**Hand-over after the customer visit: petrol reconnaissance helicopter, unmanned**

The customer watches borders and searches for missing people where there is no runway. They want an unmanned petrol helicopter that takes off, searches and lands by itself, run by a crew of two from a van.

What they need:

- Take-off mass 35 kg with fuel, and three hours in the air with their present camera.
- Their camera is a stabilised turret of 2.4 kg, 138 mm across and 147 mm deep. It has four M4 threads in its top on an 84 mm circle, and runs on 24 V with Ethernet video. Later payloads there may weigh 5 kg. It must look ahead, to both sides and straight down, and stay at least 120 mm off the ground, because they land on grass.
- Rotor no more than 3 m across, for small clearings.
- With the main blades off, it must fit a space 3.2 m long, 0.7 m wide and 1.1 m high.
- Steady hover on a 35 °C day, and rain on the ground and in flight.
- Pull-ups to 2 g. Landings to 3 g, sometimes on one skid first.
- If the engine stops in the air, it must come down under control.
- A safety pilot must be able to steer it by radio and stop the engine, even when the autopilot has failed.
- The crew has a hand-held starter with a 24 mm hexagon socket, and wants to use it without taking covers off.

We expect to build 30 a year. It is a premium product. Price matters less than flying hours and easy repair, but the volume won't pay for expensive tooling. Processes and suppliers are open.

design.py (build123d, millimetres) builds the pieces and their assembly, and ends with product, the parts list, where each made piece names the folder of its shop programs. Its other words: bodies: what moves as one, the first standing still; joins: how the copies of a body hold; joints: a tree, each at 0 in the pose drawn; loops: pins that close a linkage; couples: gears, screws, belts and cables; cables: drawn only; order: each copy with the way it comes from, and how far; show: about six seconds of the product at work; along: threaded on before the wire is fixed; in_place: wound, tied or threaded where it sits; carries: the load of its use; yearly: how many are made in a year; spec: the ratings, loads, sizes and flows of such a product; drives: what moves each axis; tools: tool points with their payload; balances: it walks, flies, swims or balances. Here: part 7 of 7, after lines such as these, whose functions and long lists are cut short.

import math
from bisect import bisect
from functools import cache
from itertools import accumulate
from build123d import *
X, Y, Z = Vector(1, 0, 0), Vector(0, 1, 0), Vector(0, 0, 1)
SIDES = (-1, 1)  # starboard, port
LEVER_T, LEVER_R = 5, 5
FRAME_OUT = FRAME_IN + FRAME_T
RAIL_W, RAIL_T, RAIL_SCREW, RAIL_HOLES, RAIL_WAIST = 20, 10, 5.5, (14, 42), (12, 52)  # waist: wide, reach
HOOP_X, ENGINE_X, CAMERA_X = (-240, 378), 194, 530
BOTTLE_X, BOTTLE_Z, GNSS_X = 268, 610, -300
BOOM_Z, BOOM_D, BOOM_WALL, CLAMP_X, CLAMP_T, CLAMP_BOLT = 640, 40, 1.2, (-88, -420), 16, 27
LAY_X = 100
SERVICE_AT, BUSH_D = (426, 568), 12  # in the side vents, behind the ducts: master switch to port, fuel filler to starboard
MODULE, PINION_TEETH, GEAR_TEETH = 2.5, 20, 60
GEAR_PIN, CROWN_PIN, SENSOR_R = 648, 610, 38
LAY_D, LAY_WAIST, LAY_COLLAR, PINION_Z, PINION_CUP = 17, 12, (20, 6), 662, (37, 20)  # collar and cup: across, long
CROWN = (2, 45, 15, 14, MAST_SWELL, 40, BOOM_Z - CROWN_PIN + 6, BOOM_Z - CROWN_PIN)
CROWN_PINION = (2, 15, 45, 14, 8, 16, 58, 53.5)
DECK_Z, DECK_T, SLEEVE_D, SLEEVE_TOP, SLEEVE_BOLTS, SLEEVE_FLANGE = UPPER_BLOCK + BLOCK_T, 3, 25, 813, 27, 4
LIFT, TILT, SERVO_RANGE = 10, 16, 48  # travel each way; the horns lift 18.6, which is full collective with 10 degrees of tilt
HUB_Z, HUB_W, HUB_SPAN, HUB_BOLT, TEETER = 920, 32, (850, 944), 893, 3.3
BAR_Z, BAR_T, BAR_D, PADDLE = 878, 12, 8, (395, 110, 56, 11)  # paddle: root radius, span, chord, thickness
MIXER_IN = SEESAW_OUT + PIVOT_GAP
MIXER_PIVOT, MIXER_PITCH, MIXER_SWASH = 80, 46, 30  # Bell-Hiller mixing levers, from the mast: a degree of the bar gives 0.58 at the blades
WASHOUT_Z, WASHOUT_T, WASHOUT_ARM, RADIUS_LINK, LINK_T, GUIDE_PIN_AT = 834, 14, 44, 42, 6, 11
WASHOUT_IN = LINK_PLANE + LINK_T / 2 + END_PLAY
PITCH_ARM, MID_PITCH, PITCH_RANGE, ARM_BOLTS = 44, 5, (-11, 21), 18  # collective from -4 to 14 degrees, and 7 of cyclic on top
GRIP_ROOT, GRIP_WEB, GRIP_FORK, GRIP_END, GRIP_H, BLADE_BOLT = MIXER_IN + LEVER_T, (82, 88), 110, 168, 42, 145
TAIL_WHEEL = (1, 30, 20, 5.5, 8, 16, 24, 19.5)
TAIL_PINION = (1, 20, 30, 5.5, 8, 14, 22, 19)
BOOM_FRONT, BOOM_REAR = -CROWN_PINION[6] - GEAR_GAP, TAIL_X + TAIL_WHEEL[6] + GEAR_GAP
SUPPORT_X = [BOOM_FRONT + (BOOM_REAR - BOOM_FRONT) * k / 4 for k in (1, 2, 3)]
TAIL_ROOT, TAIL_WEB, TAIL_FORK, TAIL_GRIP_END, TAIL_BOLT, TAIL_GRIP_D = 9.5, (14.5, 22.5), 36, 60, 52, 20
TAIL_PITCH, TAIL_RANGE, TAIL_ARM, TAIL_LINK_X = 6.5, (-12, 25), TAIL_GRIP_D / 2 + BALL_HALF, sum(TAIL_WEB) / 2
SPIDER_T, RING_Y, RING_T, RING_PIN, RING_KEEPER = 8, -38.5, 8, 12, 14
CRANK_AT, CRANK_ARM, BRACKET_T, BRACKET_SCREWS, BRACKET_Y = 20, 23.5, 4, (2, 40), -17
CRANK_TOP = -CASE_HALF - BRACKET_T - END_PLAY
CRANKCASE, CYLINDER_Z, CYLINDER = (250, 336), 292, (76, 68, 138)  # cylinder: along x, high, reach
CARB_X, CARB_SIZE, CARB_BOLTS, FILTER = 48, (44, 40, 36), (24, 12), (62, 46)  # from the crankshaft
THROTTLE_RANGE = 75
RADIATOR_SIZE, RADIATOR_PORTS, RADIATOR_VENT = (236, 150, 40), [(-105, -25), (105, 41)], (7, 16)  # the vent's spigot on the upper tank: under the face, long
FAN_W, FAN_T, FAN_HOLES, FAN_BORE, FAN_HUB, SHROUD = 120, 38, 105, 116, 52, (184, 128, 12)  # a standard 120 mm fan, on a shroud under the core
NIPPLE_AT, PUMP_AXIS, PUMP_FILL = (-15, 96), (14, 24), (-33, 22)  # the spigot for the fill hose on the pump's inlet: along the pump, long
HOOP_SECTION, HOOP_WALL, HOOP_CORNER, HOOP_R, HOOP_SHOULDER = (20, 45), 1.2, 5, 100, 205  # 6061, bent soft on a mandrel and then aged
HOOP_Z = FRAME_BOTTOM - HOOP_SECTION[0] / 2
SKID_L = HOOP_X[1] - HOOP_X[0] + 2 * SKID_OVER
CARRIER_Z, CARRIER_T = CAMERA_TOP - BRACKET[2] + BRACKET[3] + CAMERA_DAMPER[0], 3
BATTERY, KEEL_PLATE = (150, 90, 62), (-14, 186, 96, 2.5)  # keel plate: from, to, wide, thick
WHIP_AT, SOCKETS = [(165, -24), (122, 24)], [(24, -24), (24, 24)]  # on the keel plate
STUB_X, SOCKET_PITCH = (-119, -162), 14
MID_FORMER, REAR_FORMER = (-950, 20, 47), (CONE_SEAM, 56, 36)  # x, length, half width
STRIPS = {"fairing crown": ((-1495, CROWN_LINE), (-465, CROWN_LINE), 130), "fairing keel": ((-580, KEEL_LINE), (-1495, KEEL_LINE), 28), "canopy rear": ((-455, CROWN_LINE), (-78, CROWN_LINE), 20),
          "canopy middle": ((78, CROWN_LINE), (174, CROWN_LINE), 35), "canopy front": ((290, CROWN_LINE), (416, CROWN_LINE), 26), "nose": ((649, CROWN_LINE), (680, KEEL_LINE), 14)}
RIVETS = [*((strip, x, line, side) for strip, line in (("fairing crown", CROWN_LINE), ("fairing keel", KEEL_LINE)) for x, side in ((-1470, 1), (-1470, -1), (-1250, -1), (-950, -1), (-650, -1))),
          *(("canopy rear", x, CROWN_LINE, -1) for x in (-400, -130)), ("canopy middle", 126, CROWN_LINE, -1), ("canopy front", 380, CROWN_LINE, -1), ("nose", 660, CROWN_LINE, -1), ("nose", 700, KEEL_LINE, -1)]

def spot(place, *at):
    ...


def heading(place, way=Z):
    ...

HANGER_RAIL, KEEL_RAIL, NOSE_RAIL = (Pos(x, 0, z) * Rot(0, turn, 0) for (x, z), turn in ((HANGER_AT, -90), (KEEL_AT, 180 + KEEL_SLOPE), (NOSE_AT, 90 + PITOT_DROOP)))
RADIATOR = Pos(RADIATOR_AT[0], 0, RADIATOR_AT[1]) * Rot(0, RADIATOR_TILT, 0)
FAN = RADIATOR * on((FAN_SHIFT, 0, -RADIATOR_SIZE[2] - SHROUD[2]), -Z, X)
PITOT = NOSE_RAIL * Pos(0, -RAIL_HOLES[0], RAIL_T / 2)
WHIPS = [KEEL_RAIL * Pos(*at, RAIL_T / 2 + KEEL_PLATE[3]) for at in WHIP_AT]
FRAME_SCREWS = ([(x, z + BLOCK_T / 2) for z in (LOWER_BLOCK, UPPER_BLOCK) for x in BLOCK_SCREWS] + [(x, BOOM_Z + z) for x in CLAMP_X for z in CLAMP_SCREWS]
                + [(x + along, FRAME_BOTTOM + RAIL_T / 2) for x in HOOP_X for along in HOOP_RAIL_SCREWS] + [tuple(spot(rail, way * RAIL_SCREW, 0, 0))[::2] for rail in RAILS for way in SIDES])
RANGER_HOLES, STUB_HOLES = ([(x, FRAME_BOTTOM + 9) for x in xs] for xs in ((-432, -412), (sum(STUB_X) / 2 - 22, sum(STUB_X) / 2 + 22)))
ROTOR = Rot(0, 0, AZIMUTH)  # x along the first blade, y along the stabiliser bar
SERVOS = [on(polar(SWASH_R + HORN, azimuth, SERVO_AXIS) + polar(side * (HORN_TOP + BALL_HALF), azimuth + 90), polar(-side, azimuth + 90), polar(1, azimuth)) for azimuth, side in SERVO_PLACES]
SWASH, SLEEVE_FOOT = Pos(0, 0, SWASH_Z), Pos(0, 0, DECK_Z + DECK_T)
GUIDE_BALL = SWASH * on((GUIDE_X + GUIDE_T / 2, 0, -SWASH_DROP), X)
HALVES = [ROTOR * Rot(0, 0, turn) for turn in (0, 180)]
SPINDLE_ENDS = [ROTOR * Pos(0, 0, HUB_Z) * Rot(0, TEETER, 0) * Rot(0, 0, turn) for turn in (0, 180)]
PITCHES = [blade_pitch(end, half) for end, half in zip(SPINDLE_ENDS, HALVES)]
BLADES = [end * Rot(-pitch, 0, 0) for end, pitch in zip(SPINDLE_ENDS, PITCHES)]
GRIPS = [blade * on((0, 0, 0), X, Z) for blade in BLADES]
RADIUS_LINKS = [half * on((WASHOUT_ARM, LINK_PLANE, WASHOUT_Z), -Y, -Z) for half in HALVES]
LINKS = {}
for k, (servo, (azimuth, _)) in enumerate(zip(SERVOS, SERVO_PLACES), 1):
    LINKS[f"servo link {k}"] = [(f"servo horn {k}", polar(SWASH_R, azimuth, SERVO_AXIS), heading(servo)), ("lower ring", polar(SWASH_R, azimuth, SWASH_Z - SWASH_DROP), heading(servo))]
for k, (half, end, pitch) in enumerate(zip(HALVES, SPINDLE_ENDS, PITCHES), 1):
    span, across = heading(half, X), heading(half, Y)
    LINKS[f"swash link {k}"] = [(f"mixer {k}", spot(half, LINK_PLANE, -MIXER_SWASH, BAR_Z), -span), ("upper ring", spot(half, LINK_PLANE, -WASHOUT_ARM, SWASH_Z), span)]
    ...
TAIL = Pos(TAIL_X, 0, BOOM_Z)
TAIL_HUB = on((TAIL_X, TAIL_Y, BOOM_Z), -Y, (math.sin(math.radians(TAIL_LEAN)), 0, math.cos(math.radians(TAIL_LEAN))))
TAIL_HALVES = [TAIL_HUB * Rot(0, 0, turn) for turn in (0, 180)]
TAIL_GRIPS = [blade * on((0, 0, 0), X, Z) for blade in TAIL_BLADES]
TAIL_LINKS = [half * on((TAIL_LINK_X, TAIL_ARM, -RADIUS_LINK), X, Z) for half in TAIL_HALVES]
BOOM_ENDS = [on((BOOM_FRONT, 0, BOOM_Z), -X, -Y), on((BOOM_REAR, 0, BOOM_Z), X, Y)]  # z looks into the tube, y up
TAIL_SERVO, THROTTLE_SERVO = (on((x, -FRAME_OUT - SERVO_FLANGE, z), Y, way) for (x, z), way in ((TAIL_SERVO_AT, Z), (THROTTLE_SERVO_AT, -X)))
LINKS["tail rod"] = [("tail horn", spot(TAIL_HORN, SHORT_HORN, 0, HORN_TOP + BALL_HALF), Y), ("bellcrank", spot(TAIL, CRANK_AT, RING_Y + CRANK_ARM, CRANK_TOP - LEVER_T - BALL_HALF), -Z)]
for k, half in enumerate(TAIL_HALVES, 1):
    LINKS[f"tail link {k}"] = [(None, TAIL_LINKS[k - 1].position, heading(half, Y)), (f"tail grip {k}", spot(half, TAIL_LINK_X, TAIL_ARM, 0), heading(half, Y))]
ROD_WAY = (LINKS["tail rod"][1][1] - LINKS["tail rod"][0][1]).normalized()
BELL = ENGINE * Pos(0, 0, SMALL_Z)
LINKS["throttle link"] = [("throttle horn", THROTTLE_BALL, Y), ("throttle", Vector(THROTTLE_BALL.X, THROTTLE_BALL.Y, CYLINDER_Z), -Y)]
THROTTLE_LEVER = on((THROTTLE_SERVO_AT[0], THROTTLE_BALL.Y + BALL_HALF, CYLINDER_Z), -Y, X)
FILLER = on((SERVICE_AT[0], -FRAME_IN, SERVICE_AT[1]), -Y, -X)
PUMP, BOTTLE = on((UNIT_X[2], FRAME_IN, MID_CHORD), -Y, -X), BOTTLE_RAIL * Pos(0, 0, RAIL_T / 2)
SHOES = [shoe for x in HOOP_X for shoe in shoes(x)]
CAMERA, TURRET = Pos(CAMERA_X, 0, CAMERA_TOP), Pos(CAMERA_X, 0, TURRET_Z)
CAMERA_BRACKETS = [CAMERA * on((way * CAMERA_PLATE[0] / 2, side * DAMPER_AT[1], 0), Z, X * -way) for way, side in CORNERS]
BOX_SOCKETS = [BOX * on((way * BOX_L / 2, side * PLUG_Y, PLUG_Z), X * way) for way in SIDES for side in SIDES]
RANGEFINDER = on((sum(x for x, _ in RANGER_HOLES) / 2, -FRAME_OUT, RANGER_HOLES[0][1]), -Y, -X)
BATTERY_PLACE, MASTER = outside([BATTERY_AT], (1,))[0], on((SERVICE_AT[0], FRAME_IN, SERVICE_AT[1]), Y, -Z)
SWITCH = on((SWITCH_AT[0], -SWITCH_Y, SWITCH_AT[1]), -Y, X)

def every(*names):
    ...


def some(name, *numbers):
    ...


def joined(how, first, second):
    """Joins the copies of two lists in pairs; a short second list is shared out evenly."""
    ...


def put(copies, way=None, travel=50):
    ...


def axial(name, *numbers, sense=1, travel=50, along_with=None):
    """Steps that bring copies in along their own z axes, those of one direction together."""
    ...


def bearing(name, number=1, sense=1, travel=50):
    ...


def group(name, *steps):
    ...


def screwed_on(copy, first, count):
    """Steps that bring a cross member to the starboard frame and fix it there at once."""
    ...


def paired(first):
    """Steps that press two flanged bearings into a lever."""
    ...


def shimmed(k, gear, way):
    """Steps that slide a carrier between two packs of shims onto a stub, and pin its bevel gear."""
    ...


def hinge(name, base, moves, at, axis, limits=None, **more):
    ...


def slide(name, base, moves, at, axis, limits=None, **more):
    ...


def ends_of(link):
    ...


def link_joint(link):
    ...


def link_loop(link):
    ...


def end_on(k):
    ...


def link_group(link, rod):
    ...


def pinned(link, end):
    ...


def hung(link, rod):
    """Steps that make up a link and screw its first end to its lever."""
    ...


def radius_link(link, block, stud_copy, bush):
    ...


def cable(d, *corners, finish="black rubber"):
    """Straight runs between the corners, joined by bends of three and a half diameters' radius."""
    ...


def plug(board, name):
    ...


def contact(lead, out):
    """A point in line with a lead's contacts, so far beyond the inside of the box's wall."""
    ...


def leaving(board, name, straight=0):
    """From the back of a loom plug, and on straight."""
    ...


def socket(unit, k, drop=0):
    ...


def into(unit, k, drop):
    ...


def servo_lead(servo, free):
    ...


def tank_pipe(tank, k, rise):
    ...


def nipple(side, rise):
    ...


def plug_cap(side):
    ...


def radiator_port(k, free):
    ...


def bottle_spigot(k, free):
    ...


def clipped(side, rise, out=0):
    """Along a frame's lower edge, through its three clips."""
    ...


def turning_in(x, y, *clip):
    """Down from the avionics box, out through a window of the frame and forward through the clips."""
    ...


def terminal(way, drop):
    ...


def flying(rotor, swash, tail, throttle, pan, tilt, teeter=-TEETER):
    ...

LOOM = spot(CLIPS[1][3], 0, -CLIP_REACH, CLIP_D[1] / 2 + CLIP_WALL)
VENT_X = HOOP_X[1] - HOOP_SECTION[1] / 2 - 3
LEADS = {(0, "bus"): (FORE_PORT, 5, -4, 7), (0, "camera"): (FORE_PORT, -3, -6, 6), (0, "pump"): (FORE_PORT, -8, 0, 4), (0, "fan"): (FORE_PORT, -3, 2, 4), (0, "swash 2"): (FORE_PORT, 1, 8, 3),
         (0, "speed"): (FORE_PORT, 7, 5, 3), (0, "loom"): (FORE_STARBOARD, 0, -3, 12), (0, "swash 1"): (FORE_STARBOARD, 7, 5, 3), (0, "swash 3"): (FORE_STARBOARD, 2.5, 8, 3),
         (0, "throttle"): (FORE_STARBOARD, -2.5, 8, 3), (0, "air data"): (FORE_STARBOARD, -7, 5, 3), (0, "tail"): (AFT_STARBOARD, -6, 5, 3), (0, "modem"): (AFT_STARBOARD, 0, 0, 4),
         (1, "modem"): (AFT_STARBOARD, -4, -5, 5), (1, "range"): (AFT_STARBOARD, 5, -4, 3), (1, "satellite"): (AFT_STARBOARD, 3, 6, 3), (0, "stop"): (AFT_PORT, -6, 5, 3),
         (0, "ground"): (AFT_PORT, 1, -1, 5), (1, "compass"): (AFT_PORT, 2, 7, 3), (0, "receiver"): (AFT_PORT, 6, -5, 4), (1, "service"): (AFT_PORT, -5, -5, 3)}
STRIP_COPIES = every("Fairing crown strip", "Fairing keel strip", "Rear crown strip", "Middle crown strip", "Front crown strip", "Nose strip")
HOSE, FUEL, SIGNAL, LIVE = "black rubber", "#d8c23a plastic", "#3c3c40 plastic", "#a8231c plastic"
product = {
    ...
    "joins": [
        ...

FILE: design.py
        *joined("press", every("Tube pin", "Coupling pin"), ["Stub shaft-1", "Drive coupling-1", "Stub shaft-2"]),
        *joined("press", every("Support bearing outer"), every("Shaft support")), *joined("press", every("Support bearing inner"), every("Shaft sleeve")),
        *joined("glue", every("Shaft sleeve"), ["Drive tube-1"]), *joined("press", every("Support ring"), ["Boom tube-1"]),
        *joined("press", every("Tail bearing outer"), every("Tail case", "Case cap")), *joined("press", every("Tail bearing inner", "Pinion pin", "Tail hub pin"), ["Tail shaft-1"]),
        *joined("press", some("Tail grip bearing outer", 1, 3), every("Tail grip")), *joined("press", every("Tail grip bearing inner", "Tail thrust inner"), ["Tail hub-1"]),

        ["Pitch spider-1", "Pitch slider-1", "glue"], ["Slider bearing inner-1", "Pitch slider-1", "press"], *joined("snap", every("Slider clip"), ["Pitch slider-1"]),
        *joined("press", every("Slider bearing outer", "Ring pin"), ["Slider ring-1"]),
        # The generator's rotor sits on a taper, the bungs are expanded by a screw, and the lining's cement is a phenolic one good to 250 C
        # Carburettor and exhaust flanges bear on the gaskets that come with the engine, which aren't drawn
        ["Generator rotor-1", "Crankshaft-1", "press"], *joined("press", every("Bell bearing inner"), ["Crankshaft-1"]), *joined("press", every("Bell bearing outer"), ["Small pulley-1"]),
        ["Clutch lining-1", "Clutch bell-1", "glue"], ["Air filter-1", "Carburettor-1", "clamp"], *joined("press", every("Tank stopper"), every("Tank")), *joined("glue", every("Tank pad"), every("Side frame")),
        *joined("weld", every("Header"), every("Exhaust flange")), *joined("weld", every("Header"), ["Silencer front-1"]),
        *joined("weld", every("Silencer front", "Silencer back", "Baffle", "Tailpipe"), ["Silencer tube-1"]),
        *joined("press", every("Bracket nut"), every("Camera bracket")),
        *joined("press", every("Floor nut", "Wall nut"), ["Avionics tray-1"]), *joined("press", every("Keel nut"), ["Keel plate-1"]), *joined("press", every("Stub nut"), ["Stub bracket-1"]),
        # The cover's inserts are melted in
        *joined("glue", every("End wall", "Breather"), ["Avionics tray-1"]), *joined("press", every("Cover insert"), every("End wall")), ["Cover gasket-1", "Avionics cover-1", "glue"],
        *joined("glue", every("Mid former", "Rear former"), ["Boom tube-1"]), ["Magnetometer-1", "Mid former-1", "glue"],
        *joined("glue", STRIP_COPIES[:2], ["Port fairing-1"]), *joined("glue", STRIP_COPIES[2:], ["Port canopy-1"]),
        *joined("snap", every("Seam rivet"), [STRIP_COPIES[list(STRIPS).index(strip)] for strip, *_ in RIVETS]),
    ],
    "joints": [
        hinge("rotor", "frame", "rotor", (0, 0, HUB_Z), -Z),
        hinge("layshaft", "frame", "layshaft", (LAY_X, 0, PINION_Z), Z),
        *(hinge(f"swash servo {k}", "frame", f"servo horn {k}", servo.position, Z.cross(heading(servo, X)), [-SERVO_RANGE, SERVO_RANGE]) for k, servo in enumerate(SERVOS, 1)),
        slide("collective", "frame", "swash ball", SWASH.position, Z, [-LIFT, LIFT]),
        {"name": "cyclic", "type": "ball", "on": "swash ball", "moves": "lower ring", "at": tuple(SWASH.position), "axis": tuple(Z), "range": {"tilt": [-TILT, TILT], "lean": [-TILT, TILT]}},
        slide("guide ball", "lower ring", "guide ball", GUIDE_BALL.position, X),
        hinge("swash turn", "lower ring", "upper ring", SWASH.position, -Z),
        slide("washout", "rotor", "washout", (0, 0, WASHOUT_Z), Z),
        # Air and centrifugal force move the teeter and the seesaw, which have no stops of their own: the dampers and the links end their travel
        hinge("teeter", "rotor", "spindle", (0, 0, HUB_Z), heading(ROTOR, Y), [-7 - TEETER, 7 - TEETER], holds_by="load"),
        hinge("seesaw", "rotor", "seesaw", (0, 0, BAR_Z), heading(ROTOR, X), [-8, 8], holds_by="load"),
        hinge("feather", "seesaw", "cage", (0, 0, BAR_Z), heading(ROTOR, Y)),
        *(joint for k, half in enumerate(HALVES, 1) for joint in (
            hinge(f"blade pitch {k}", "spindle", f"grip {k}", spot(BLADES[k - 1], GRIP_WEB[0], 0, 0), -heading(BLADES[k - 1], X), [round(end - PITCHES[k - 1], 1) for end in PITCH_RANGE]),
            hinge(f"mixer {k}", "seesaw", f"mixer {k}", spot(half, MIXER_IN, -MIXER_PIVOT, BAR_Z), heading(half, X)),
            hinge(f"washout arm {k}", "washout", f"washout arm {k}", spot(half, 0, WASHOUT_IN, WASHOUT_Z), heading(half, Y)),
            hinge(f"radius link {k}", f"washout arm {k}", f"radius link {k}", RADIUS_LINKS[k - 1].position, heading(half, Y)))),
        *(link_joint(link) for link, ends in LINKS.items() if ends[0][0]),
        hinge("drive shaft", "frame", "drive shaft", BOOM_ENDS[0].position, X),
        hinge("tail rotor", "frame", "tail rotor", TAIL.position, -Y),
        hinge("tail servo", "frame", "tail horn", TAIL_SERVO.position, Y, [-26.5, 26.5]),
        hinge("bellcrank", "frame", "bellcrank", spot(TAIL, CRANK_AT, RING_Y, CRANK_TOP), Z),
        slide("tail slider", "tail rotor", "tail slider", TAIL_HUB.position, -Y),
        hinge("slider ring", "tail slider", "slider ring", spot(TAIL, 0, RING_Y, 0), -Y),
        *(joint for k, half in enumerate(TAIL_HALVES, 1) for joint in (
            hinge(f"tail pitch {k}", "tail rotor", f"tail grip {k}", spot(half, TAIL_WEB[0], 0, 0), -heading(half, X), [end - TAIL_PITCH for end in TAIL_RANGE]),
            hinge(f"tail link {k}", "tail slider", f"tail link {k}", TAIL_LINKS[k - 1].position, heading(half, X)))),
        hinge("bell", "frame", "bell", BELL.position, Z),
        hinge("crank", "frame", "crank", (ENGINE_X, 0, CYLINDER_Z), Z),
        hinge("throttle servo", "frame", "throttle horn", THROTTLE_SERVO.position, Y, [-THROTTLE_RANGE / 2, THROTTLE_RANGE / 2]),
        hinge("throttle", "frame", "throttle", THROTTLE_LEVER.position, Y, [-THROTTLE_RANGE / 2, THROTTLE_RANGE / 2]),
        hinge("fan", "frame", "fan", FAN.position, heading(FAN)),
        hinge("camera pan", "frame", "yoke", TURRET.position, Z),
        hinge("camera tilt", "yoke", "camera", TURRET.position, -Y, [-100, 10]),
    ],
    "loops": [
        *map(link_loop, LINKS),
        {"between": ["frame", "guide ball"], "type": "slot", "at": tuple(GUIDE_BALL.position), "axis": tuple(X), "along": tuple(Z)},
        {"between": ["bellcrank", "slider ring"], "type": "slot", "at": tuple(spot(TAIL, 0, RING_Y, CRANK_TOP - LEVER_T / 2)), "axis": tuple(Z), "along": tuple(X)},
    ],
    "couples": [
        {"follows": "layshaft", "drive": "rotor", "ratio": GEAR_TEETH / PINION_TEETH, "between": ["Pinion-1", "Main gear-1"]},
        {"follows": "drive shaft", "drive": "rotor", "ratio": CROWN[1] / CROWN_PINION[1], "between": ["Crown pinion-1", "Crown wheel-1"]},
        {"follows": "tail rotor", "drive": "drive shaft", "ratio": TAIL_WHEEL[1] / TAIL_PINION[1], "between": ["Tail pinion-1", "Tail wheel-1"]},
        {"follows": "bell", "drive": "layshaft", "between": ["Small pulley-1", "Large pulley-1"], "belt": "Belt-1"},
        # The clutch is drawn at rest; in flight centrifugal force presses its shoes on the lining, and the crank drives the bell
        {"follows": "crank", "drive": "bell", "between": ["Clutch-1", "Clutch lining-1"], "friction": True, "ratio": 1},
    ],
    "drives": [
        *({"joint": f"swash servo {k}", "by": [f"Swash servo-{k}", f"Swash horn-{k}"], "rated": 3, "peak": 4.9, "speed": 500} for k in (1, 2, 3)),
        {"joint": "tail servo", "by": ["Tail servo-1", "Tail horn-1"], "rated": 1.5, "peak": 2, "speed": 750},
        {"joint": "rotor", "by": ["Engine-1", "Crankshaft-1"], "rated": 40, "peak": 50, "speed": 7200},
        {"joint": "throttle servo", "by": ["Throttle servo-1", "Throttle horn-1"], "rated": 1.5, "peak": 2, "speed": 400},
        {"joint": "fan", "by": ["Fan-1", "Fan wheel-1"], "rated": 0.08, "peak": 0.1, "speed": 66000},
        {"joint": "camera pan", "by": ["Turret base-1", "Turret yoke-1"], "rated": 0.2, "peak": 0.4, "speed": 90},
        {"joint": "camera tilt", "by": ["Turret yoke-1", "Turret ball-1"], "rated": 0.1, "peak": 0.25, "speed": 90},
    ],
    "tools": [
        {"on": "Camera carrier-1", "at": tuple(TURRET.position), "payload_kg": 5},
    ],
    # Rails:
    #   Battery, 25 A: through the master switch, which is its breaker too, to the regulator, which charges it from the generator (400 W, 16.7 A); the battery carries the peaks, and all if the engine stops
    #   24 V bus, 25 A (19.8 A with every servo stalled, 12 A in a hover), from the regulator to the power board, where each of these has its own fuse:
    #     three swash servos, 3 A each (2.8 A at stall); tail and throttle servos, 2 A each (1.5 A at stall)
    #     camera gimbal with its two motors and encoders, 2 A (1.1 A); radio modem, 2 A (0.9 A); coolant pump, 1 A (0.65 A); radiator fan, 7 A (5 A); ground power socket, 10 A
    #     12 V converter, 2 A (0.6 A), for the ignition alone: 1 A through a fuse of its own, the kill switch and the run relay
    #     5 V converter, 1 A (0.05 A), for the safety pilot's receiver alone; the pulse selectors and the run relay's timer live on this 5 V or the flight board's, through a diode from each
    #     flight board, 1 A (0.2 A), which makes 5 V and 3.3 V; satellite receiver, magnetometer, rangefinder, airspeed and rotor speed sensors each have a resettable fuse
    # The flight board sends the servo pulses over the link cable and reads the sensors. Receiver and selectors are on the power board, so the safety pilot can take over with flight board or link dead.
    # The receiver's two on/off outputs, of up to 10 mA, give the take-over and kill channels as levels.
    # The run relay is open at rest. Pulses from whoever is in control, the processor's heartbeat or the pilot's throttle channel, hold it in through a timer of 2 s, which rides out a reset.
    # So the engine stops when power or pulses are lost, and at once on the pilot's kill channel or the kill switch. The receiver is set to send no pulses when it loses its signal.
    # The gimbal's video goes by Ethernet straight to the modem. The engine is started from outside, with a hand-held starter on the start coupling.
    # Each lead is drawn as one cable with all its cores. The small plugs, hose clamps, and the ties that hold the thin leads to the frames aren't drawn
    "cables": [
        # Inside the avionics box: from the boards to its four sockets, and from board to board
        *(cable(d, plug(*lead), contact(lead, -3), finish=SIGNAL) for lead, (*_, d) in LEADS.items()),
        cable(5, plug(0, "link"), plug(0, "link") + Vector(-11, 0, 0.5), plug(1, "link"), finish=SIGNAL),
        # Supply
        cable(7, spot(BATTERY_PLACE, BATTERY[0] / 2 + 10, 0, 24), (-215, 92, 575), (-160, 92, 623), (300, 92, 623), *terminal(-1, 65), finish=LIVE),
        cable(7, *terminal(1, 30)[::-1], (384, 16, 470), (388, 22, 404), *into("regulator", 1, 46), finish=LIVE),
        cable(7, (ENGINE_X + 33, 0, CRANKCASE[0] - 19), (335, 20, 231), (335, 85, 300), socket("regulator", 0)),
        cable(7, *leaving(0, "bus", 26), *turning_in(-96, 25, 1, 3.2), *into("regulator", -1, 46), finish=LIVE),
        cable(6, *leaving(0, "camera", 23), *turning_in(-99, 17, 1, -3.5), (295, 94, 372), (455, 94, 372), (480, 94, 338), (CAMERA_X, 4, 338), (CAMERA_X, 4, CARRIER_Z + 12)),
        cable(4, *leaving(0, "pump", 15), (-107, 12, 400), (-107, 59, 376), (420, 59, 376), (440, 55, 436), spot(PUMP, 26, 28, 14)),
        cable(4, *leaving(0, "fan", 18), (-104, 12, 405), (-104, 59, 381), (392, 59, 381), (402, 16, 420), (398, 12, 590), *(spot(FAN, -FAN_W / 2 - x, -10, FAN_T - 8) for x in (20, 0))),
        # Engine loom: ignition supply, pick-up and coolant temperature; it hangs slack under the starboard cylinder, and its two branches to the engine aren't drawn
        cable(12, *leaving(0, "loom"), (LOOM.X, LOOM.Y, 486), (LOOM.X, LOOM.Y, 322), (-25, -150, 262), (103, -175, 196), (290, -155, 245), *into("ignition", 0, 105)),
        cable(6, *into("ignition", 1, 95)[::-1], *plug_cap(-1)),
        cable(6, *into("ignition", -1, 40)[::-1], (330, 0, 392), (325, 0, 325), (300, 130, 325), *plug_cap(1)),
        cable(3, *leaving(0, "stop", 14), (-482, 14, 520), (-470, -90, 520), spot(SWITCH, 0, 0, -32), spot(SWITCH, 0, 0, -16), finish=SIGNAL),
        # Servos
        cable(3, *leaving(0, "swash 1", 12), (-108, -43.5, 560), *servo_lead(SERVOS[0], 27), finish=SIGNAL),
        cable(3, *leaving(0, "swash 2", 18), (-104, 40, 594), (-104, 76, 600), (95, 80, 660), *servo_lead(SERVOS[1], 34), finish=SIGNAL),
        cable(3, *leaving(0, "swash 3", 18), (-104, -40, 594), (-104, -76, 600), (95, -80, 660), *servo_lead(SERVOS[2], 34), finish=SIGNAL),
        cable(3, *leaving(0, "throttle", 14), *turning_in(-108, -45, -1, 2.4, -1.7), *servo_lead(THROTTLE_SERVO, 30), finish=SIGNAL),
        cable(3, *leaving(0, "tail", 12), (-480, -40, 550), (-460, -93, 550), (-452, -93, 600), (-452, -93, 650), *servo_lead(TAIL_SERVO, 22), finish=SIGNAL),
        # Sensors
        cable(3, *leaving(0, "speed", 12), (-110, 45, 590), (134, 45, 590), (134, 22, 744), (56, 18, 744), (SENSOR_R, 0, 744), (SENSOR_R, 0, DECK_Z + DECK_T + 9), finish=SIGNAL),
        cable(3, *leaving(0, "air data", 12), *turning_in(-110, -49, -1, 2.4, 1.7), *into("air data", 1, 77), finish=SIGNAL),
        cable(3, *leaving(1, "range", 12), (-480, -15, 420), (-440, -84, 420), (-422, -84, 390), spot(RANGEFINDER, 0, 11, 16), finish=SIGNAL),
        cable(3, *leaving(1, "satellite", 18), (-486, -30, 540), (-440, -30, 570), (-440, -30, 680), (GNSS_X - 28, -RAIL_HOLES[0], 680), finish=SIGNAL),
        cable(3, *leaving(1, "compass", 18), (-486, 30, 655), (-700, 18, 666), (MID_FORMER[0] + 14, 0, BOOM_Z + 31), finish=SIGNAL),
        # Video
        cable(5, (CAMERA_X, -4, CARRIER_Z + 12), (CAMERA_X, -4, 338), (480, -94, 338), (455, -94, 368), (295, -94, 368), *clipped(-1, -2.3)[::-1], (-120, -75, 372), *into("modem", 0.5, 55), finish="#23406e plastic"),
        # Radios and service sockets
        cable(5, *leaving(1, "modem", 20), (-488, -24, 418), (-450, -82, 408), (-400, -82, 400), *into("modem", 1.5, 27)),
        cable(4, *leaving(0, "modem", 27), (-495, -20, 432), (-462, -88, 425), (-400, -88, 395), socket("modem", 1.5, 32) - Y * 3, socket("modem", 1.5) - Y * 3),
        cable(4, *leaving(0, "receiver", 16), (-484, 26, 425), (-450, 77, 425), *into("receiver", -1, 26), finish=SIGNAL),
        *(cable(4, *into("modem", k, 42)[::-1], (x, -82, z), (x, FRAME_OUT + 22, z), (x, FRAME_OUT + 22, STUB_HOLES[0][1] - 16)) for k, x, z in zip((-1.5, -0.5), STUB_X, (385, 398))),
        *(cable(3, *into("receiver", k, 14 + 5 * k)[::-1], (-305, 50, 437 - 5 * k), (-480, 50, 440 - 5 * k), spot(whip, 0, 0, -45), spot(whip, 0, 0, -8)) for k, whip in enumerate(WHIPS)),
        *(cable(LEADS[lead][3], *leaving(*lead, 14), spot(KEEL_RAIL, *at, -45), spot(KEEL_RAIL, *at, 0), finish=SIGNAL) for at, lead in zip(SOCKETS, ((1, "service"), (0, "ground")))),
        # Coolant: radiator, pump, port cylinder, starboard cylinder and back
        cable(14, *radiator_port(1, 60), spot(PUMP, -48, *PUMP_AXIS), finish=HOSE),
        cable(14, spot(PUMP, 44, *PUMP_AXIS), (240, 41, 460), *nipple(1, 86), finish=HOSE),
        cable(14, *nipple(-1, 86)[::-1], (240, -40, 460), (325, -25, 475), radiator_port(0, 0)[0], finish=HOSE),
        # The bottle fills the loop downhill, at the pump's inlet; air leaves uphill all the way, from cylinders and pump through the radiator's upper tank to the bottle's top
        cable(10, *bottle_spigot(0, 36), (368, -4, 472), *(spot(PUMP, PUMP_FILL[0], PUMP_AXIS[0], PUMP_AXIS[1] + PUMP_FILL[1] + z) for z in (44, 0)), finish=HOSE),
        cable(8, *(spot(RADIATOR, -RADIATOR_SIZE[0] / 2 - RADIATOR_VENT[1] - x, 0, -RADIATOR_VENT[0]) for x in (0, 30)), *bottle_spigot(1, 20)[::-1], finish=HOSE),
        # Fuel: filler to starboard tank, on to the port tank, whose vent runs down the front leg and ends by the skid, clear of engine and exhaust; the carburettor draws back along the same row
        cable(5, spot(FILLER, 20, 0, -15), (370, -50, SERVICE_AT[1]), (310, -92, 600), (215, -100, 670), *tank_pipe(0, 1, 46)[::-1], finish=FUEL),
        cable(5, *tank_pipe(1, 2, 40), (244, 125, 664), (244, 125, 410), (VENT_X, 102, 395), (VENT_X, 102, HOOP_Z - 4), (VENT_X, HOOP_SHOULDER, HOOP_Z - 8), (VENT_X, 268, 70), finish=HOSE),
        cable(5, *tank_pipe(1, 0, 26), (168, 90, 650), (168, -90, 650), *tank_pipe(0, 2, 26)[::-1], finish=FUEL),
        cable(5, *tank_pipe(0, 0, 24), (248, -110, 648), (248, -110, 440), (248, -84, 341), (ENGINE_X + CARB_X + 12, 8, 341), (ENGINE_X + CARB_X + 12, 8, CYLINDER_Z + 28), finish=FUEL),
        # Pitot tube to airspeed sensor
        cable(4, spot(PITOT, 0, 0, -10), spot(PITOT, 0, 0, -45), (560, -40, 440), (560, -76, 432), *into("air data", -1, 22), finish="#d9d9d2 plastic"),
    ],
    "order": [
        # Gearbox
        put("Lower block-1"), bearing("Mast bearing"), bearing("Layshaft bearing", 1),
        put("Layshaft-1", Z, 70), *axial("Pinion key"), put("Pinion-1", Z, 55),
        group("top block", put("Upper block-1"), bearing("Upper mast bearing"), bearing("Layshaft bearing", 2)), put("@top block", Z),
        put("Layshaft spacer-1", -Z), *axial("Freewheel key"),
        group("freewheel", put("Large pulley-1"), bearing("Freewheel", 1, -1), bearing("Freewheel", 2)), put("@freewheel", -Z),
        put("Layshaft washer-1", -Z), *axial("Layshaft screw"),
        group("wheel", put("Gear hub-1"), put("Main gear-1", Z), *axial("Gear sleeve"), *axial("Speed target"), *axial("Gear washer"), *axial("Gear screw")),
        {"put": ["@wheel"], "path": [(0, 0, -5), (-160, 0, 0)]}, put("Crown wheel-1", -X, 100), put("Mast collar-1", -X, 70), put("Mast-1", Z, 270), *axial("Gear pin"), *axial("Crown pin"), *axial("Collar screw"),
        bearing("Mast thrust"), put("Mast washer-1", -Z), *axial("Mast bolt"),
        # Chassis: everything is dowelled or screwed to the starboard frame before the port one closes it
        *axial("Frame dowel", 1, 2, 3, 4, 7, 8, 9, 10, sense=-1),
        group("starboard frame", put("Side frame-1"), *axial("Starboard nut")), put("@starboard frame", -Y), *axial("Frame screw", 1, 2, 3, 4),
        *(step for k in (1, 2) for step in (group(f"saddle {k}", put(f"Boom saddle-{k}"), *axial("Frame dowel", 4 + k, 10 + k, sense=-1)), *screwed_on(f"@saddle {k}", 3 + 2 * k, 2))),
        *(step for k, copy in enumerate(every("Hoop rail")) for step in screwed_on(copy, 9 + 3 * k, 3)),
        *(step for k, copy in enumerate(every("Cross rail")) for step in screwed_on(copy, 15 + 2 * k, 2)),
        {"put": ["Sloping brace-1"], "path": [(-30, 0, 0), (0, 130, 0)]}, *axial("Brace screw", 1, 2, 5, 6),
        put("Floor brace-1", Z), *axial("Brace screw", 3, 4), *axial("Floor screw"), put("Mast brace-1", X), *axial("Brace screw", 7, 8, 9, 10),
        group("port frame", put("Side frame-2"), *axial("Port nut")), put("@port frame", Y), *axial("Frame screw", *range(len(FRAME_SCREWS) + 1, 2 * len(FRAME_SCREWS) + 1)),
        # Landing gear
        put(every("Hoop"), -Z), *axial("Crush sleeve", sense=-1), *axial("Hoop washer"), *axial("Hoop bolt"),
        *(put(f"Skid shoe-{k}", -heading(shoe, Y)) for k, shoe in enumerate(SHOES, 1)), *axial("Shoe bolt"), *axial("Shoe nut"),
        put(every("Skid"), X, SKID_L), *axial("Skid knob", travel=70), *axial("Skid bolt"), *axial("Skid nut"),
        # Engine
        put(every("Engine spacer"), Z, 30), put("Engine plate-1", X, 100),
        *({"put": every(name), "path": [(0, 0, 40.5), (120, 0, 0)]} for name in ("Mount washer", "Mount screw")),
        group("engine", put(["Engine-1", "Crankshaft-1"]), put(["Generator-1", "Generator rotor-1"], -Z), *axial("Generator screw")), put("@engine", -Z, 150), *axial("Engine screw"),
        put("Clutch key-1", X), put("Clutch-1", Z), put("Clutch spacer-1", Z),
        group("bell", put("Clutch bell-1"), put("Clutch lining-1", -Z),
              group("pulley", put("Small pulley-1"), bearing("Bell bearing", 1, -1), put("Bearing spacer-1", Z), bearing("Bell bearing", 2)), put("@pulley", Z)),
        put("@bell", Z), {"put": ["Belt-1"], "in_place": "wound"}, put("Pulley flange-1", Z), *axial("Pulley screw"),
        put("Start key-1", X), put("Start coupling-1", Z), put("Crank washer-1", Z), *axial("Crank screw"),
        put(["Carburettor-1", "Throttle lever-1"], X), *axial("Carburettor screw"), put("Air filter-1", X),
        put(["Throttle servo-1", "Throttle horn-1"], -Y), *axial("Throttle servo screw"),
        link_group("throttle link", "Throttle rod-1"), {"put": ["@throttle link"], "path": [(20, 0, 0), (0, 0, -200)]}, pinned("throttle link", 0), pinned("throttle link", 1),
        group("exhaust", put("Silencer tube-1"), put("Baffle-1", -X, 90), put("Silencer back-1", -X), put("Tailpipe-1", -Z), put("Silencer front-1", X), put(every("Header"), X), put(every("Exhaust flange"), X)),
        *axial("Hanger mount"), put("@exhaust", -Z, 130), *axial("Exhaust screw"), *axial("Hanger screw"),
        # Boom
        group("drive shaft", put("Drive tube-1"), *(step for k in (1, 2, 3) for step in (
            group(f"support {k}", put(f"Shaft support-{k}"), bearing("Support bearing", k), *axial("Shaft sleeve", k), {"put": [f"Support ring-{k}"], "in_place": "opened"}), put(f"@support {k}", -X, round(SUPPORT_X[k - 1] - BOOM_REAR)))),
              put("Stub shaft-1", X), put("Drive coupling-1", -X), *axial("Tube pin")),
        group("boom", put("Boom tube-1"), put("@drive shaft", X, 1620), *shimmed(1, "Crown pinion-1", X),
              group("rear stub", put("Stub shaft-2"), *axial("Coupling pin"), *shimmed(2, "Tail wheel-1", -X)), put("@rear stub", -X, 80)),
        put("@boom", -X, 500), put(every("Boom cap"), Z), *axial("Clamp screw"), *axial("Boom screw"),
        # Swashplate and servos
        group("deck", put("Servo deck-1"), *axial("Deck nut")), put("@deck", Z, 200), put("Swash sleeve-1", Z, 200), *axial("Sleeve screw"), *axial("Speed sensor", travel=200),
        *(step for k in (1, 2, 3) for step in (
            group(f"servo {k}", put([f"Swash servo-{k}", f"Swash horn-{k}"]), put(some("Servo post", 2 * k - 1, 2 * k), -heading(SERVOS[k - 1])),
                  *axial("Servo screw", *range(4 * k - 3, 4 * k + 1)), *hung(f"servo link {k}", f"Servo rod-{k}")),
            put(f"@servo {k}", Z, 100))),
        *axial("Post screw"),
        group("swashplate", put("Lower ring-1"), put(["Swash socket-1", "Swash ball-1"], Z), put("Guide pin-1", X),
              group("turning ring", put("Upper ring-1"), bearing("Swash bearing", 1, -1), *axial("Keeper washer"), *axial("Keeper screw")), put("@turning ring", Z), put("Swash clip-1", Z)),
        put("@swashplate", Z, 140), *(pinned(f"servo link {k}", 1) for k in (1, 2, 3)),
        group("guide", put("Swash guide-1"), put("Guide ball-1", Z)), put("@guide", X), *axial("Guide screw"),
        # Washout
        group("washout", put("Washout slider-1"), put(every("Mast bush", "Pin bush"), Z), *(step for k in (1, 2) for step in (
            group(f"arm {k}", put(f"Washout arm-{k}"), *paired(2 * k - 1), radius_link(f"radius link {k}", f"Radius link-{k}", f"Radius stud-{k}", k), put(f"@radius link {k}", heading(RADIUS_LINKS[k - 1])),
                  *axial("Radius pivot", k), *hung(f"cage link {k}", f"Cage rod-{k}")),
            *axial("Pivot shim", k), put(f"@arm {k}", heading(HALVES[k - 1], Y)), *axial("Washout pivot", k)))),
        put("@washout", Z, 125), pinned("radius link 1", 0), pinned("radius link 2", 0),
        # Head
        group("head", put("Rotor hub-1"), *axial("Washout pin"), *axial("Teeter bush"), put("Seesaw-1", -Z), *axial("Pivot shim", 5, 6),
              *(bearing("Pivot bearing", k, -1) for k in (9, 10, 11, 12)), *axial("Seesaw pivot"),
              *(step for k in (1, 2) for step in (
                  group(f"mixer {k}", put(f"Mixing lever-{k}"), *paired(2 * k + 3), *hung(f"swash link {k}", f"Swash rod-{k}"), *hung(f"pitch link {k}", f"Pitch rod-{k}")),
                  *axial("Pivot shim", k + 2), put(f"@mixer {k}", heading(HALVES[k - 1], X)), *axial("Mixer pivot", k))),
              put("Bar cage-1", -Z, 110), put(some("Pivot shim", 7, 8), Z), *axial("Cage pin"),
              *axial("Spindle", travel=130), *axial("Teeter pin", travel=70), *axial("Teeter washer"), *axial("Teeter nut"), *(put(f"Damper-{k}", heading(end, X), 100) for k, end in enumerate(SPINDLE_ENDS, 1)),
              *axial("Spindle spacer", travel=90),
              *(step for k in (1, 2) for step in (
                  group(f"grip {k}", put(f"Blade grip-{k}"), bearing("Grip bearing", 2 * k, -1, 65), *axial("Grip spacer", k, sense=-1, travel=60), bearing("Grip bearing", 2 * k - 1, -1),
                        *axial("Pitch arm", k, sense=-1), *axial("Arm screw", *range(4 * k - 3, 4 * k + 1))),
                  put(f"@grip {k}", heading(GRIPS[k - 1]), 90), bearing("Grip thrust", k, travel=90), *axial("Spindle washer", k, travel=90), *axial("Spindle screw", k, travel=95), pinned(f"pitch link {k}", 1))),
              put("Head button-1", Z), *axial("Button screw", travel=70)),
        put("@head", Z, 125), *axial("Hub bolt"), *axial("Hub nut"), *(pinned(f"{link} link {k}", 1) for link in ("swash", "cage") for k in (1, 2)),
        put("Mid former-1", -X, 700), put("Rear former-1", -X, 280), put("Magnetometer-1", Z),
        # Tail case and pitch control
        group("tail case", put("Tail case-1"), bearing("Tail bearing", 1, -1, 55)), put("@tail case", -X, 70), *axial("Case screw"),
        group("tail shaft", put("Tail shaft-1"), put("Tail pinion-1", Y), *axial("Pinion pin"), put("Tail spacer-1", -Y, 125)), put("@tail shaft", Y, 140),
        group("case cap", put("Case cap-1"), bearing("Tail bearing", 2, -1)), put("@case cap", Y), *axial("Cap screw"),
        put("Crank bracket-1", -Z), *axial("Bracket screw"), *axial("Upper fin"), *axial("Lower fin"), *axial("Fin screw"), put("Tail former-1", -X), *axial("Tail former screw"),
        group("slider", put("Pitch slider-1"), put("Pitch spider-1", -Y), put("Slider clip-2", -Y),
              group("ring", put("Slider ring-1"), bearing("Slider bearing", 1, -1), *axial("Ring washer"), *axial("Ring screw"), *axial("Ring pin")), put("@ring", Y), put("Slider clip-1", Y)),
        put("@slider", -Y, 85), put("Bellcrank-1", -Z), *axial("Crank pivot"),
        put("Pushrod-1", ROD_WAY, 1200), *axial("Pushrod stud"), *map(end_on, ends_of("tail rod")),
        put(["Tail servo-1", "Tail horn-1"], -Y), *axial("Tail servo screw"), pinned("tail rod", 0), pinned("tail rod", 1),
        # Avionics: the box is wired and shut on the bench, slides in from behind under the boom, and is plugged up from outside
        group("avionics", put("Avionics tray-1"), *axial("Floor nut"), *axial("Wall nut", travel=20), put("Breather-1", Z, 60),
              *(step for k in (1, 2) for step in (
                  group(f"end {k}", put(f"End wall-{k}"), *axial("Cover insert", 2 * k - 1, 2 * k), *axial("Box socket", 2 * k - 1, 2 * k, sense=-1), *axial("Socket nut", 2 * k - 1, 2 * k)),
                  put(f"@end {k}", heading(BOX_SOCKETS[2 * k - 1])))),
              *axial("Board post"), put(every("Power board", "Flight board"), Z, 60), *axial("Board screw"), *axial("Isolator"),
              group("cover", put("Avionics cover-1"), put("Cover gasket-1", -Z)), put("@cover", Z), *axial("Cover screw")),
        {"put": ["@avionics"], "path": [(0, 0, 40), (-400, 0, 0)]}, *axial("Isolator screw"), *axial("Loom plug", 1, 2, travel=30),

        *({"put": [f"Loom plug-{k}"], "path": [(20, 0, 0), (0, 0, 55), (0, 250 * side, 0)]} for k, side in zip((3, 4), SIDES)),
        *axial("Radio modem"), *axial("Ignition box"), *axial("Receiver"), *axial("Regulator"), *axial("Air data unit"), *axial("Unit screw"),
        *axial("Battery"), *axial("Battery screw"), *axial("Small clip", travel=250), *axial("Large clip", 1, 2, 3, travel=250), {"put": ["Large clip-4"], "path": [(0, 20, 0), (0, 0, -50), (0, -250, 0)]},
        *axial("Clip screw"),
        *axial("Rangefinder"), *axial("Ranger screw"), *axial("Satellite antenna"),
        group("keel", put("Keel plate-1"), *axial("Keel nut")), put("@keel", heading(KEEL_RAIL)), *axial("Keel screw"), *axial("Ground socket"),
        group("stubs", put("Stub bracket-1"), *axial("Stub nut")), put("@stubs", Y), *axial("Stub screw"),
        # Fuel and cooling
        *axial("Tank shelf"), *axial("Shelf screw"), *axial("Tank pad"), put("Tank-1", -Y, 80), put("Tank-2", Y, 80), *axial("Tank strap", travel=110), *axial("Strap screw"),
        *axial("Tension washer"), *axial("Tension screw"), *axial("Tension nut", travel=20), *axial("Tank stopper", travel=230),
        put("Coolant pump-1", Z, 200), *axial("Pump screw"),
        {"put": ["Master switch-1"], "path": [(0, -35, 0), (0, 0, 100)]}, *axial("Master nut"), *axial("Fuel filler", sense=-1), *axial("Filler nut"),
        group("cooler", put("Radiator-1"), put(["Fan-1", "Fan wheel-1"], heading(FAN)), *axial("Fan screw")), put("@cooler", heading(RADIATOR), 70), *axial("Radiator screw"), *axial("Header bottle"),
        put("Starboard duct-1", -Y, 90), put("Port duct-1", Y, 90), *axial("Duct screw"),
        # Camera
        group("camera", put("Camera carrier-1"), put(["Turret base-1", "Turret yoke-1", "Turret ball-1", "Turret window-1"], -Z), *axial("Turret screw"), *axial("Camera damper"), *axial("Damper nut"),
              *(step for k, bracket in enumerate(CAMERA_BRACKETS, 1) for step in (
                  group(f"bracket {k}", put(f"Camera bracket-{k}"), *axial("Bracket nut", 2 * k - 1, 2 * k, travel=20)), put(f"@bracket {k}", -heading(bracket, X)))),
              *axial("Damper screw"), put("Camera plate-1", Z), *axial("Camera screw")),
        put(every("Camera spacer"), -Z), put("@camera", -Z), *axial("Camera bolt"),
        # Shell
        *axial("Short post"), *axial("Middle post"), *axial("Long post"), *axial("Flank post"),
        group("port fairing", put("Port fairing-1"), put(STRIP_COPIES[:2], -Y)), put("@port fairing", Y, 160),
        group("fairing", put("Starboard fairing-1"), put("Kill switch-1", Y, 140), *axial("Switch boot")), put("@fairing", -Y, 160),
        put("Port cone-1", Y), put("Starboard cone-1", -Y, 120),
        group("port canopy", put("Port canopy-1"), put(STRIP_COPIES[2:], -Y)), put("@port canopy", Y, 210), put("Starboard canopy-1", -Y, 210),
        *axial("Shell screw"), *axial("Former screw"), *axial("Seam rivet"),
        *axial("Whip antenna"), *axial("Video antenna"), *axial("Data antenna"), *axial("Pitot tube", travel=130),
        # Tail rotor
        *(step for k in (1, 2) for step in (radius_link(f"tail link {k}", f"Tail link-{k}", f"Tail link stud-{k}", k + 2), put(f"@tail link {k}", heading(TAIL_LINKS[k - 1])), *axial("Tail link pivot", k))),
        group("tail hub", put("Tail hub-1"), *(step for k in (1, 2) for step in (
            group(f"tail grip {k}", put(f"Tail grip-{k}"), bearing("Tail grip bearing", 2 * k - 1, -1)), put(f"@tail grip {k}", heading(TAIL_GRIPS[k - 1])),
            bearing("Tail thrust", k), *axial("Journal spacer", k), bearing("Tail grip bearing", 2 * k), *axial("Journal washer", k), *axial("Journal screw", k)))),
        put("@tail hub", -Y), *axial("Tail hub pin"), pinned("tail link 1", 0), pinned("tail link 2", 0),
        # Blades
        *(step for k in (1, 2) for step in (
            group(f"bar {k}", put(f"Stabiliser bar-{k}"), *axial("Paddle", k), *axial("Paddle pin", k, sense=-1)), put(f"@bar {k}", heading(HALVES[k - 1], Y)), *axial("Bar pin", k))),
        *(put(f"Main blade-{k}", heading(GRIPS[k - 1]), 60) for k in (1, 2)), *axial("Blade bush"), *axial("Blade bolt"), *axial("Blade nut"),
        *(put(f"Tail blade-{k}", heading(TAIL_GRIPS[k - 1])) for k in (1, 2)), *axial("Tail blade bush"), *axial("Tail blade bolt"), *axial("Tail blade nut"),
    ],
    "show": [
        flying(180, (-20, -20, -20), 0, 10, 0, -10),
        flying(400, (18, 18, 18), 18, 34, 50, -30),
        flying(620, (20, 2, 2), 8, 25, 120, -60),
        flying(840, (8, 20, -4), -18, 25, -60, -85),
        flying(1080, (0, 0, 0), 0, 0, 0, 0, teeter=0),
    ],
    "carries": [{"on": ["Camera carrier-1"], "newtons": 50}],
    "spec": {
        "grams": 28000,  # an estimate: 35 kg at take-off, less 7 kg of fuel
        "volts": 24,
        "loads": [{"joint": "rotor", "newton_metres": 50}, {"on": "Rotor hub-1", "newtons": 700, "way": tuple(Z)}],
    },
}
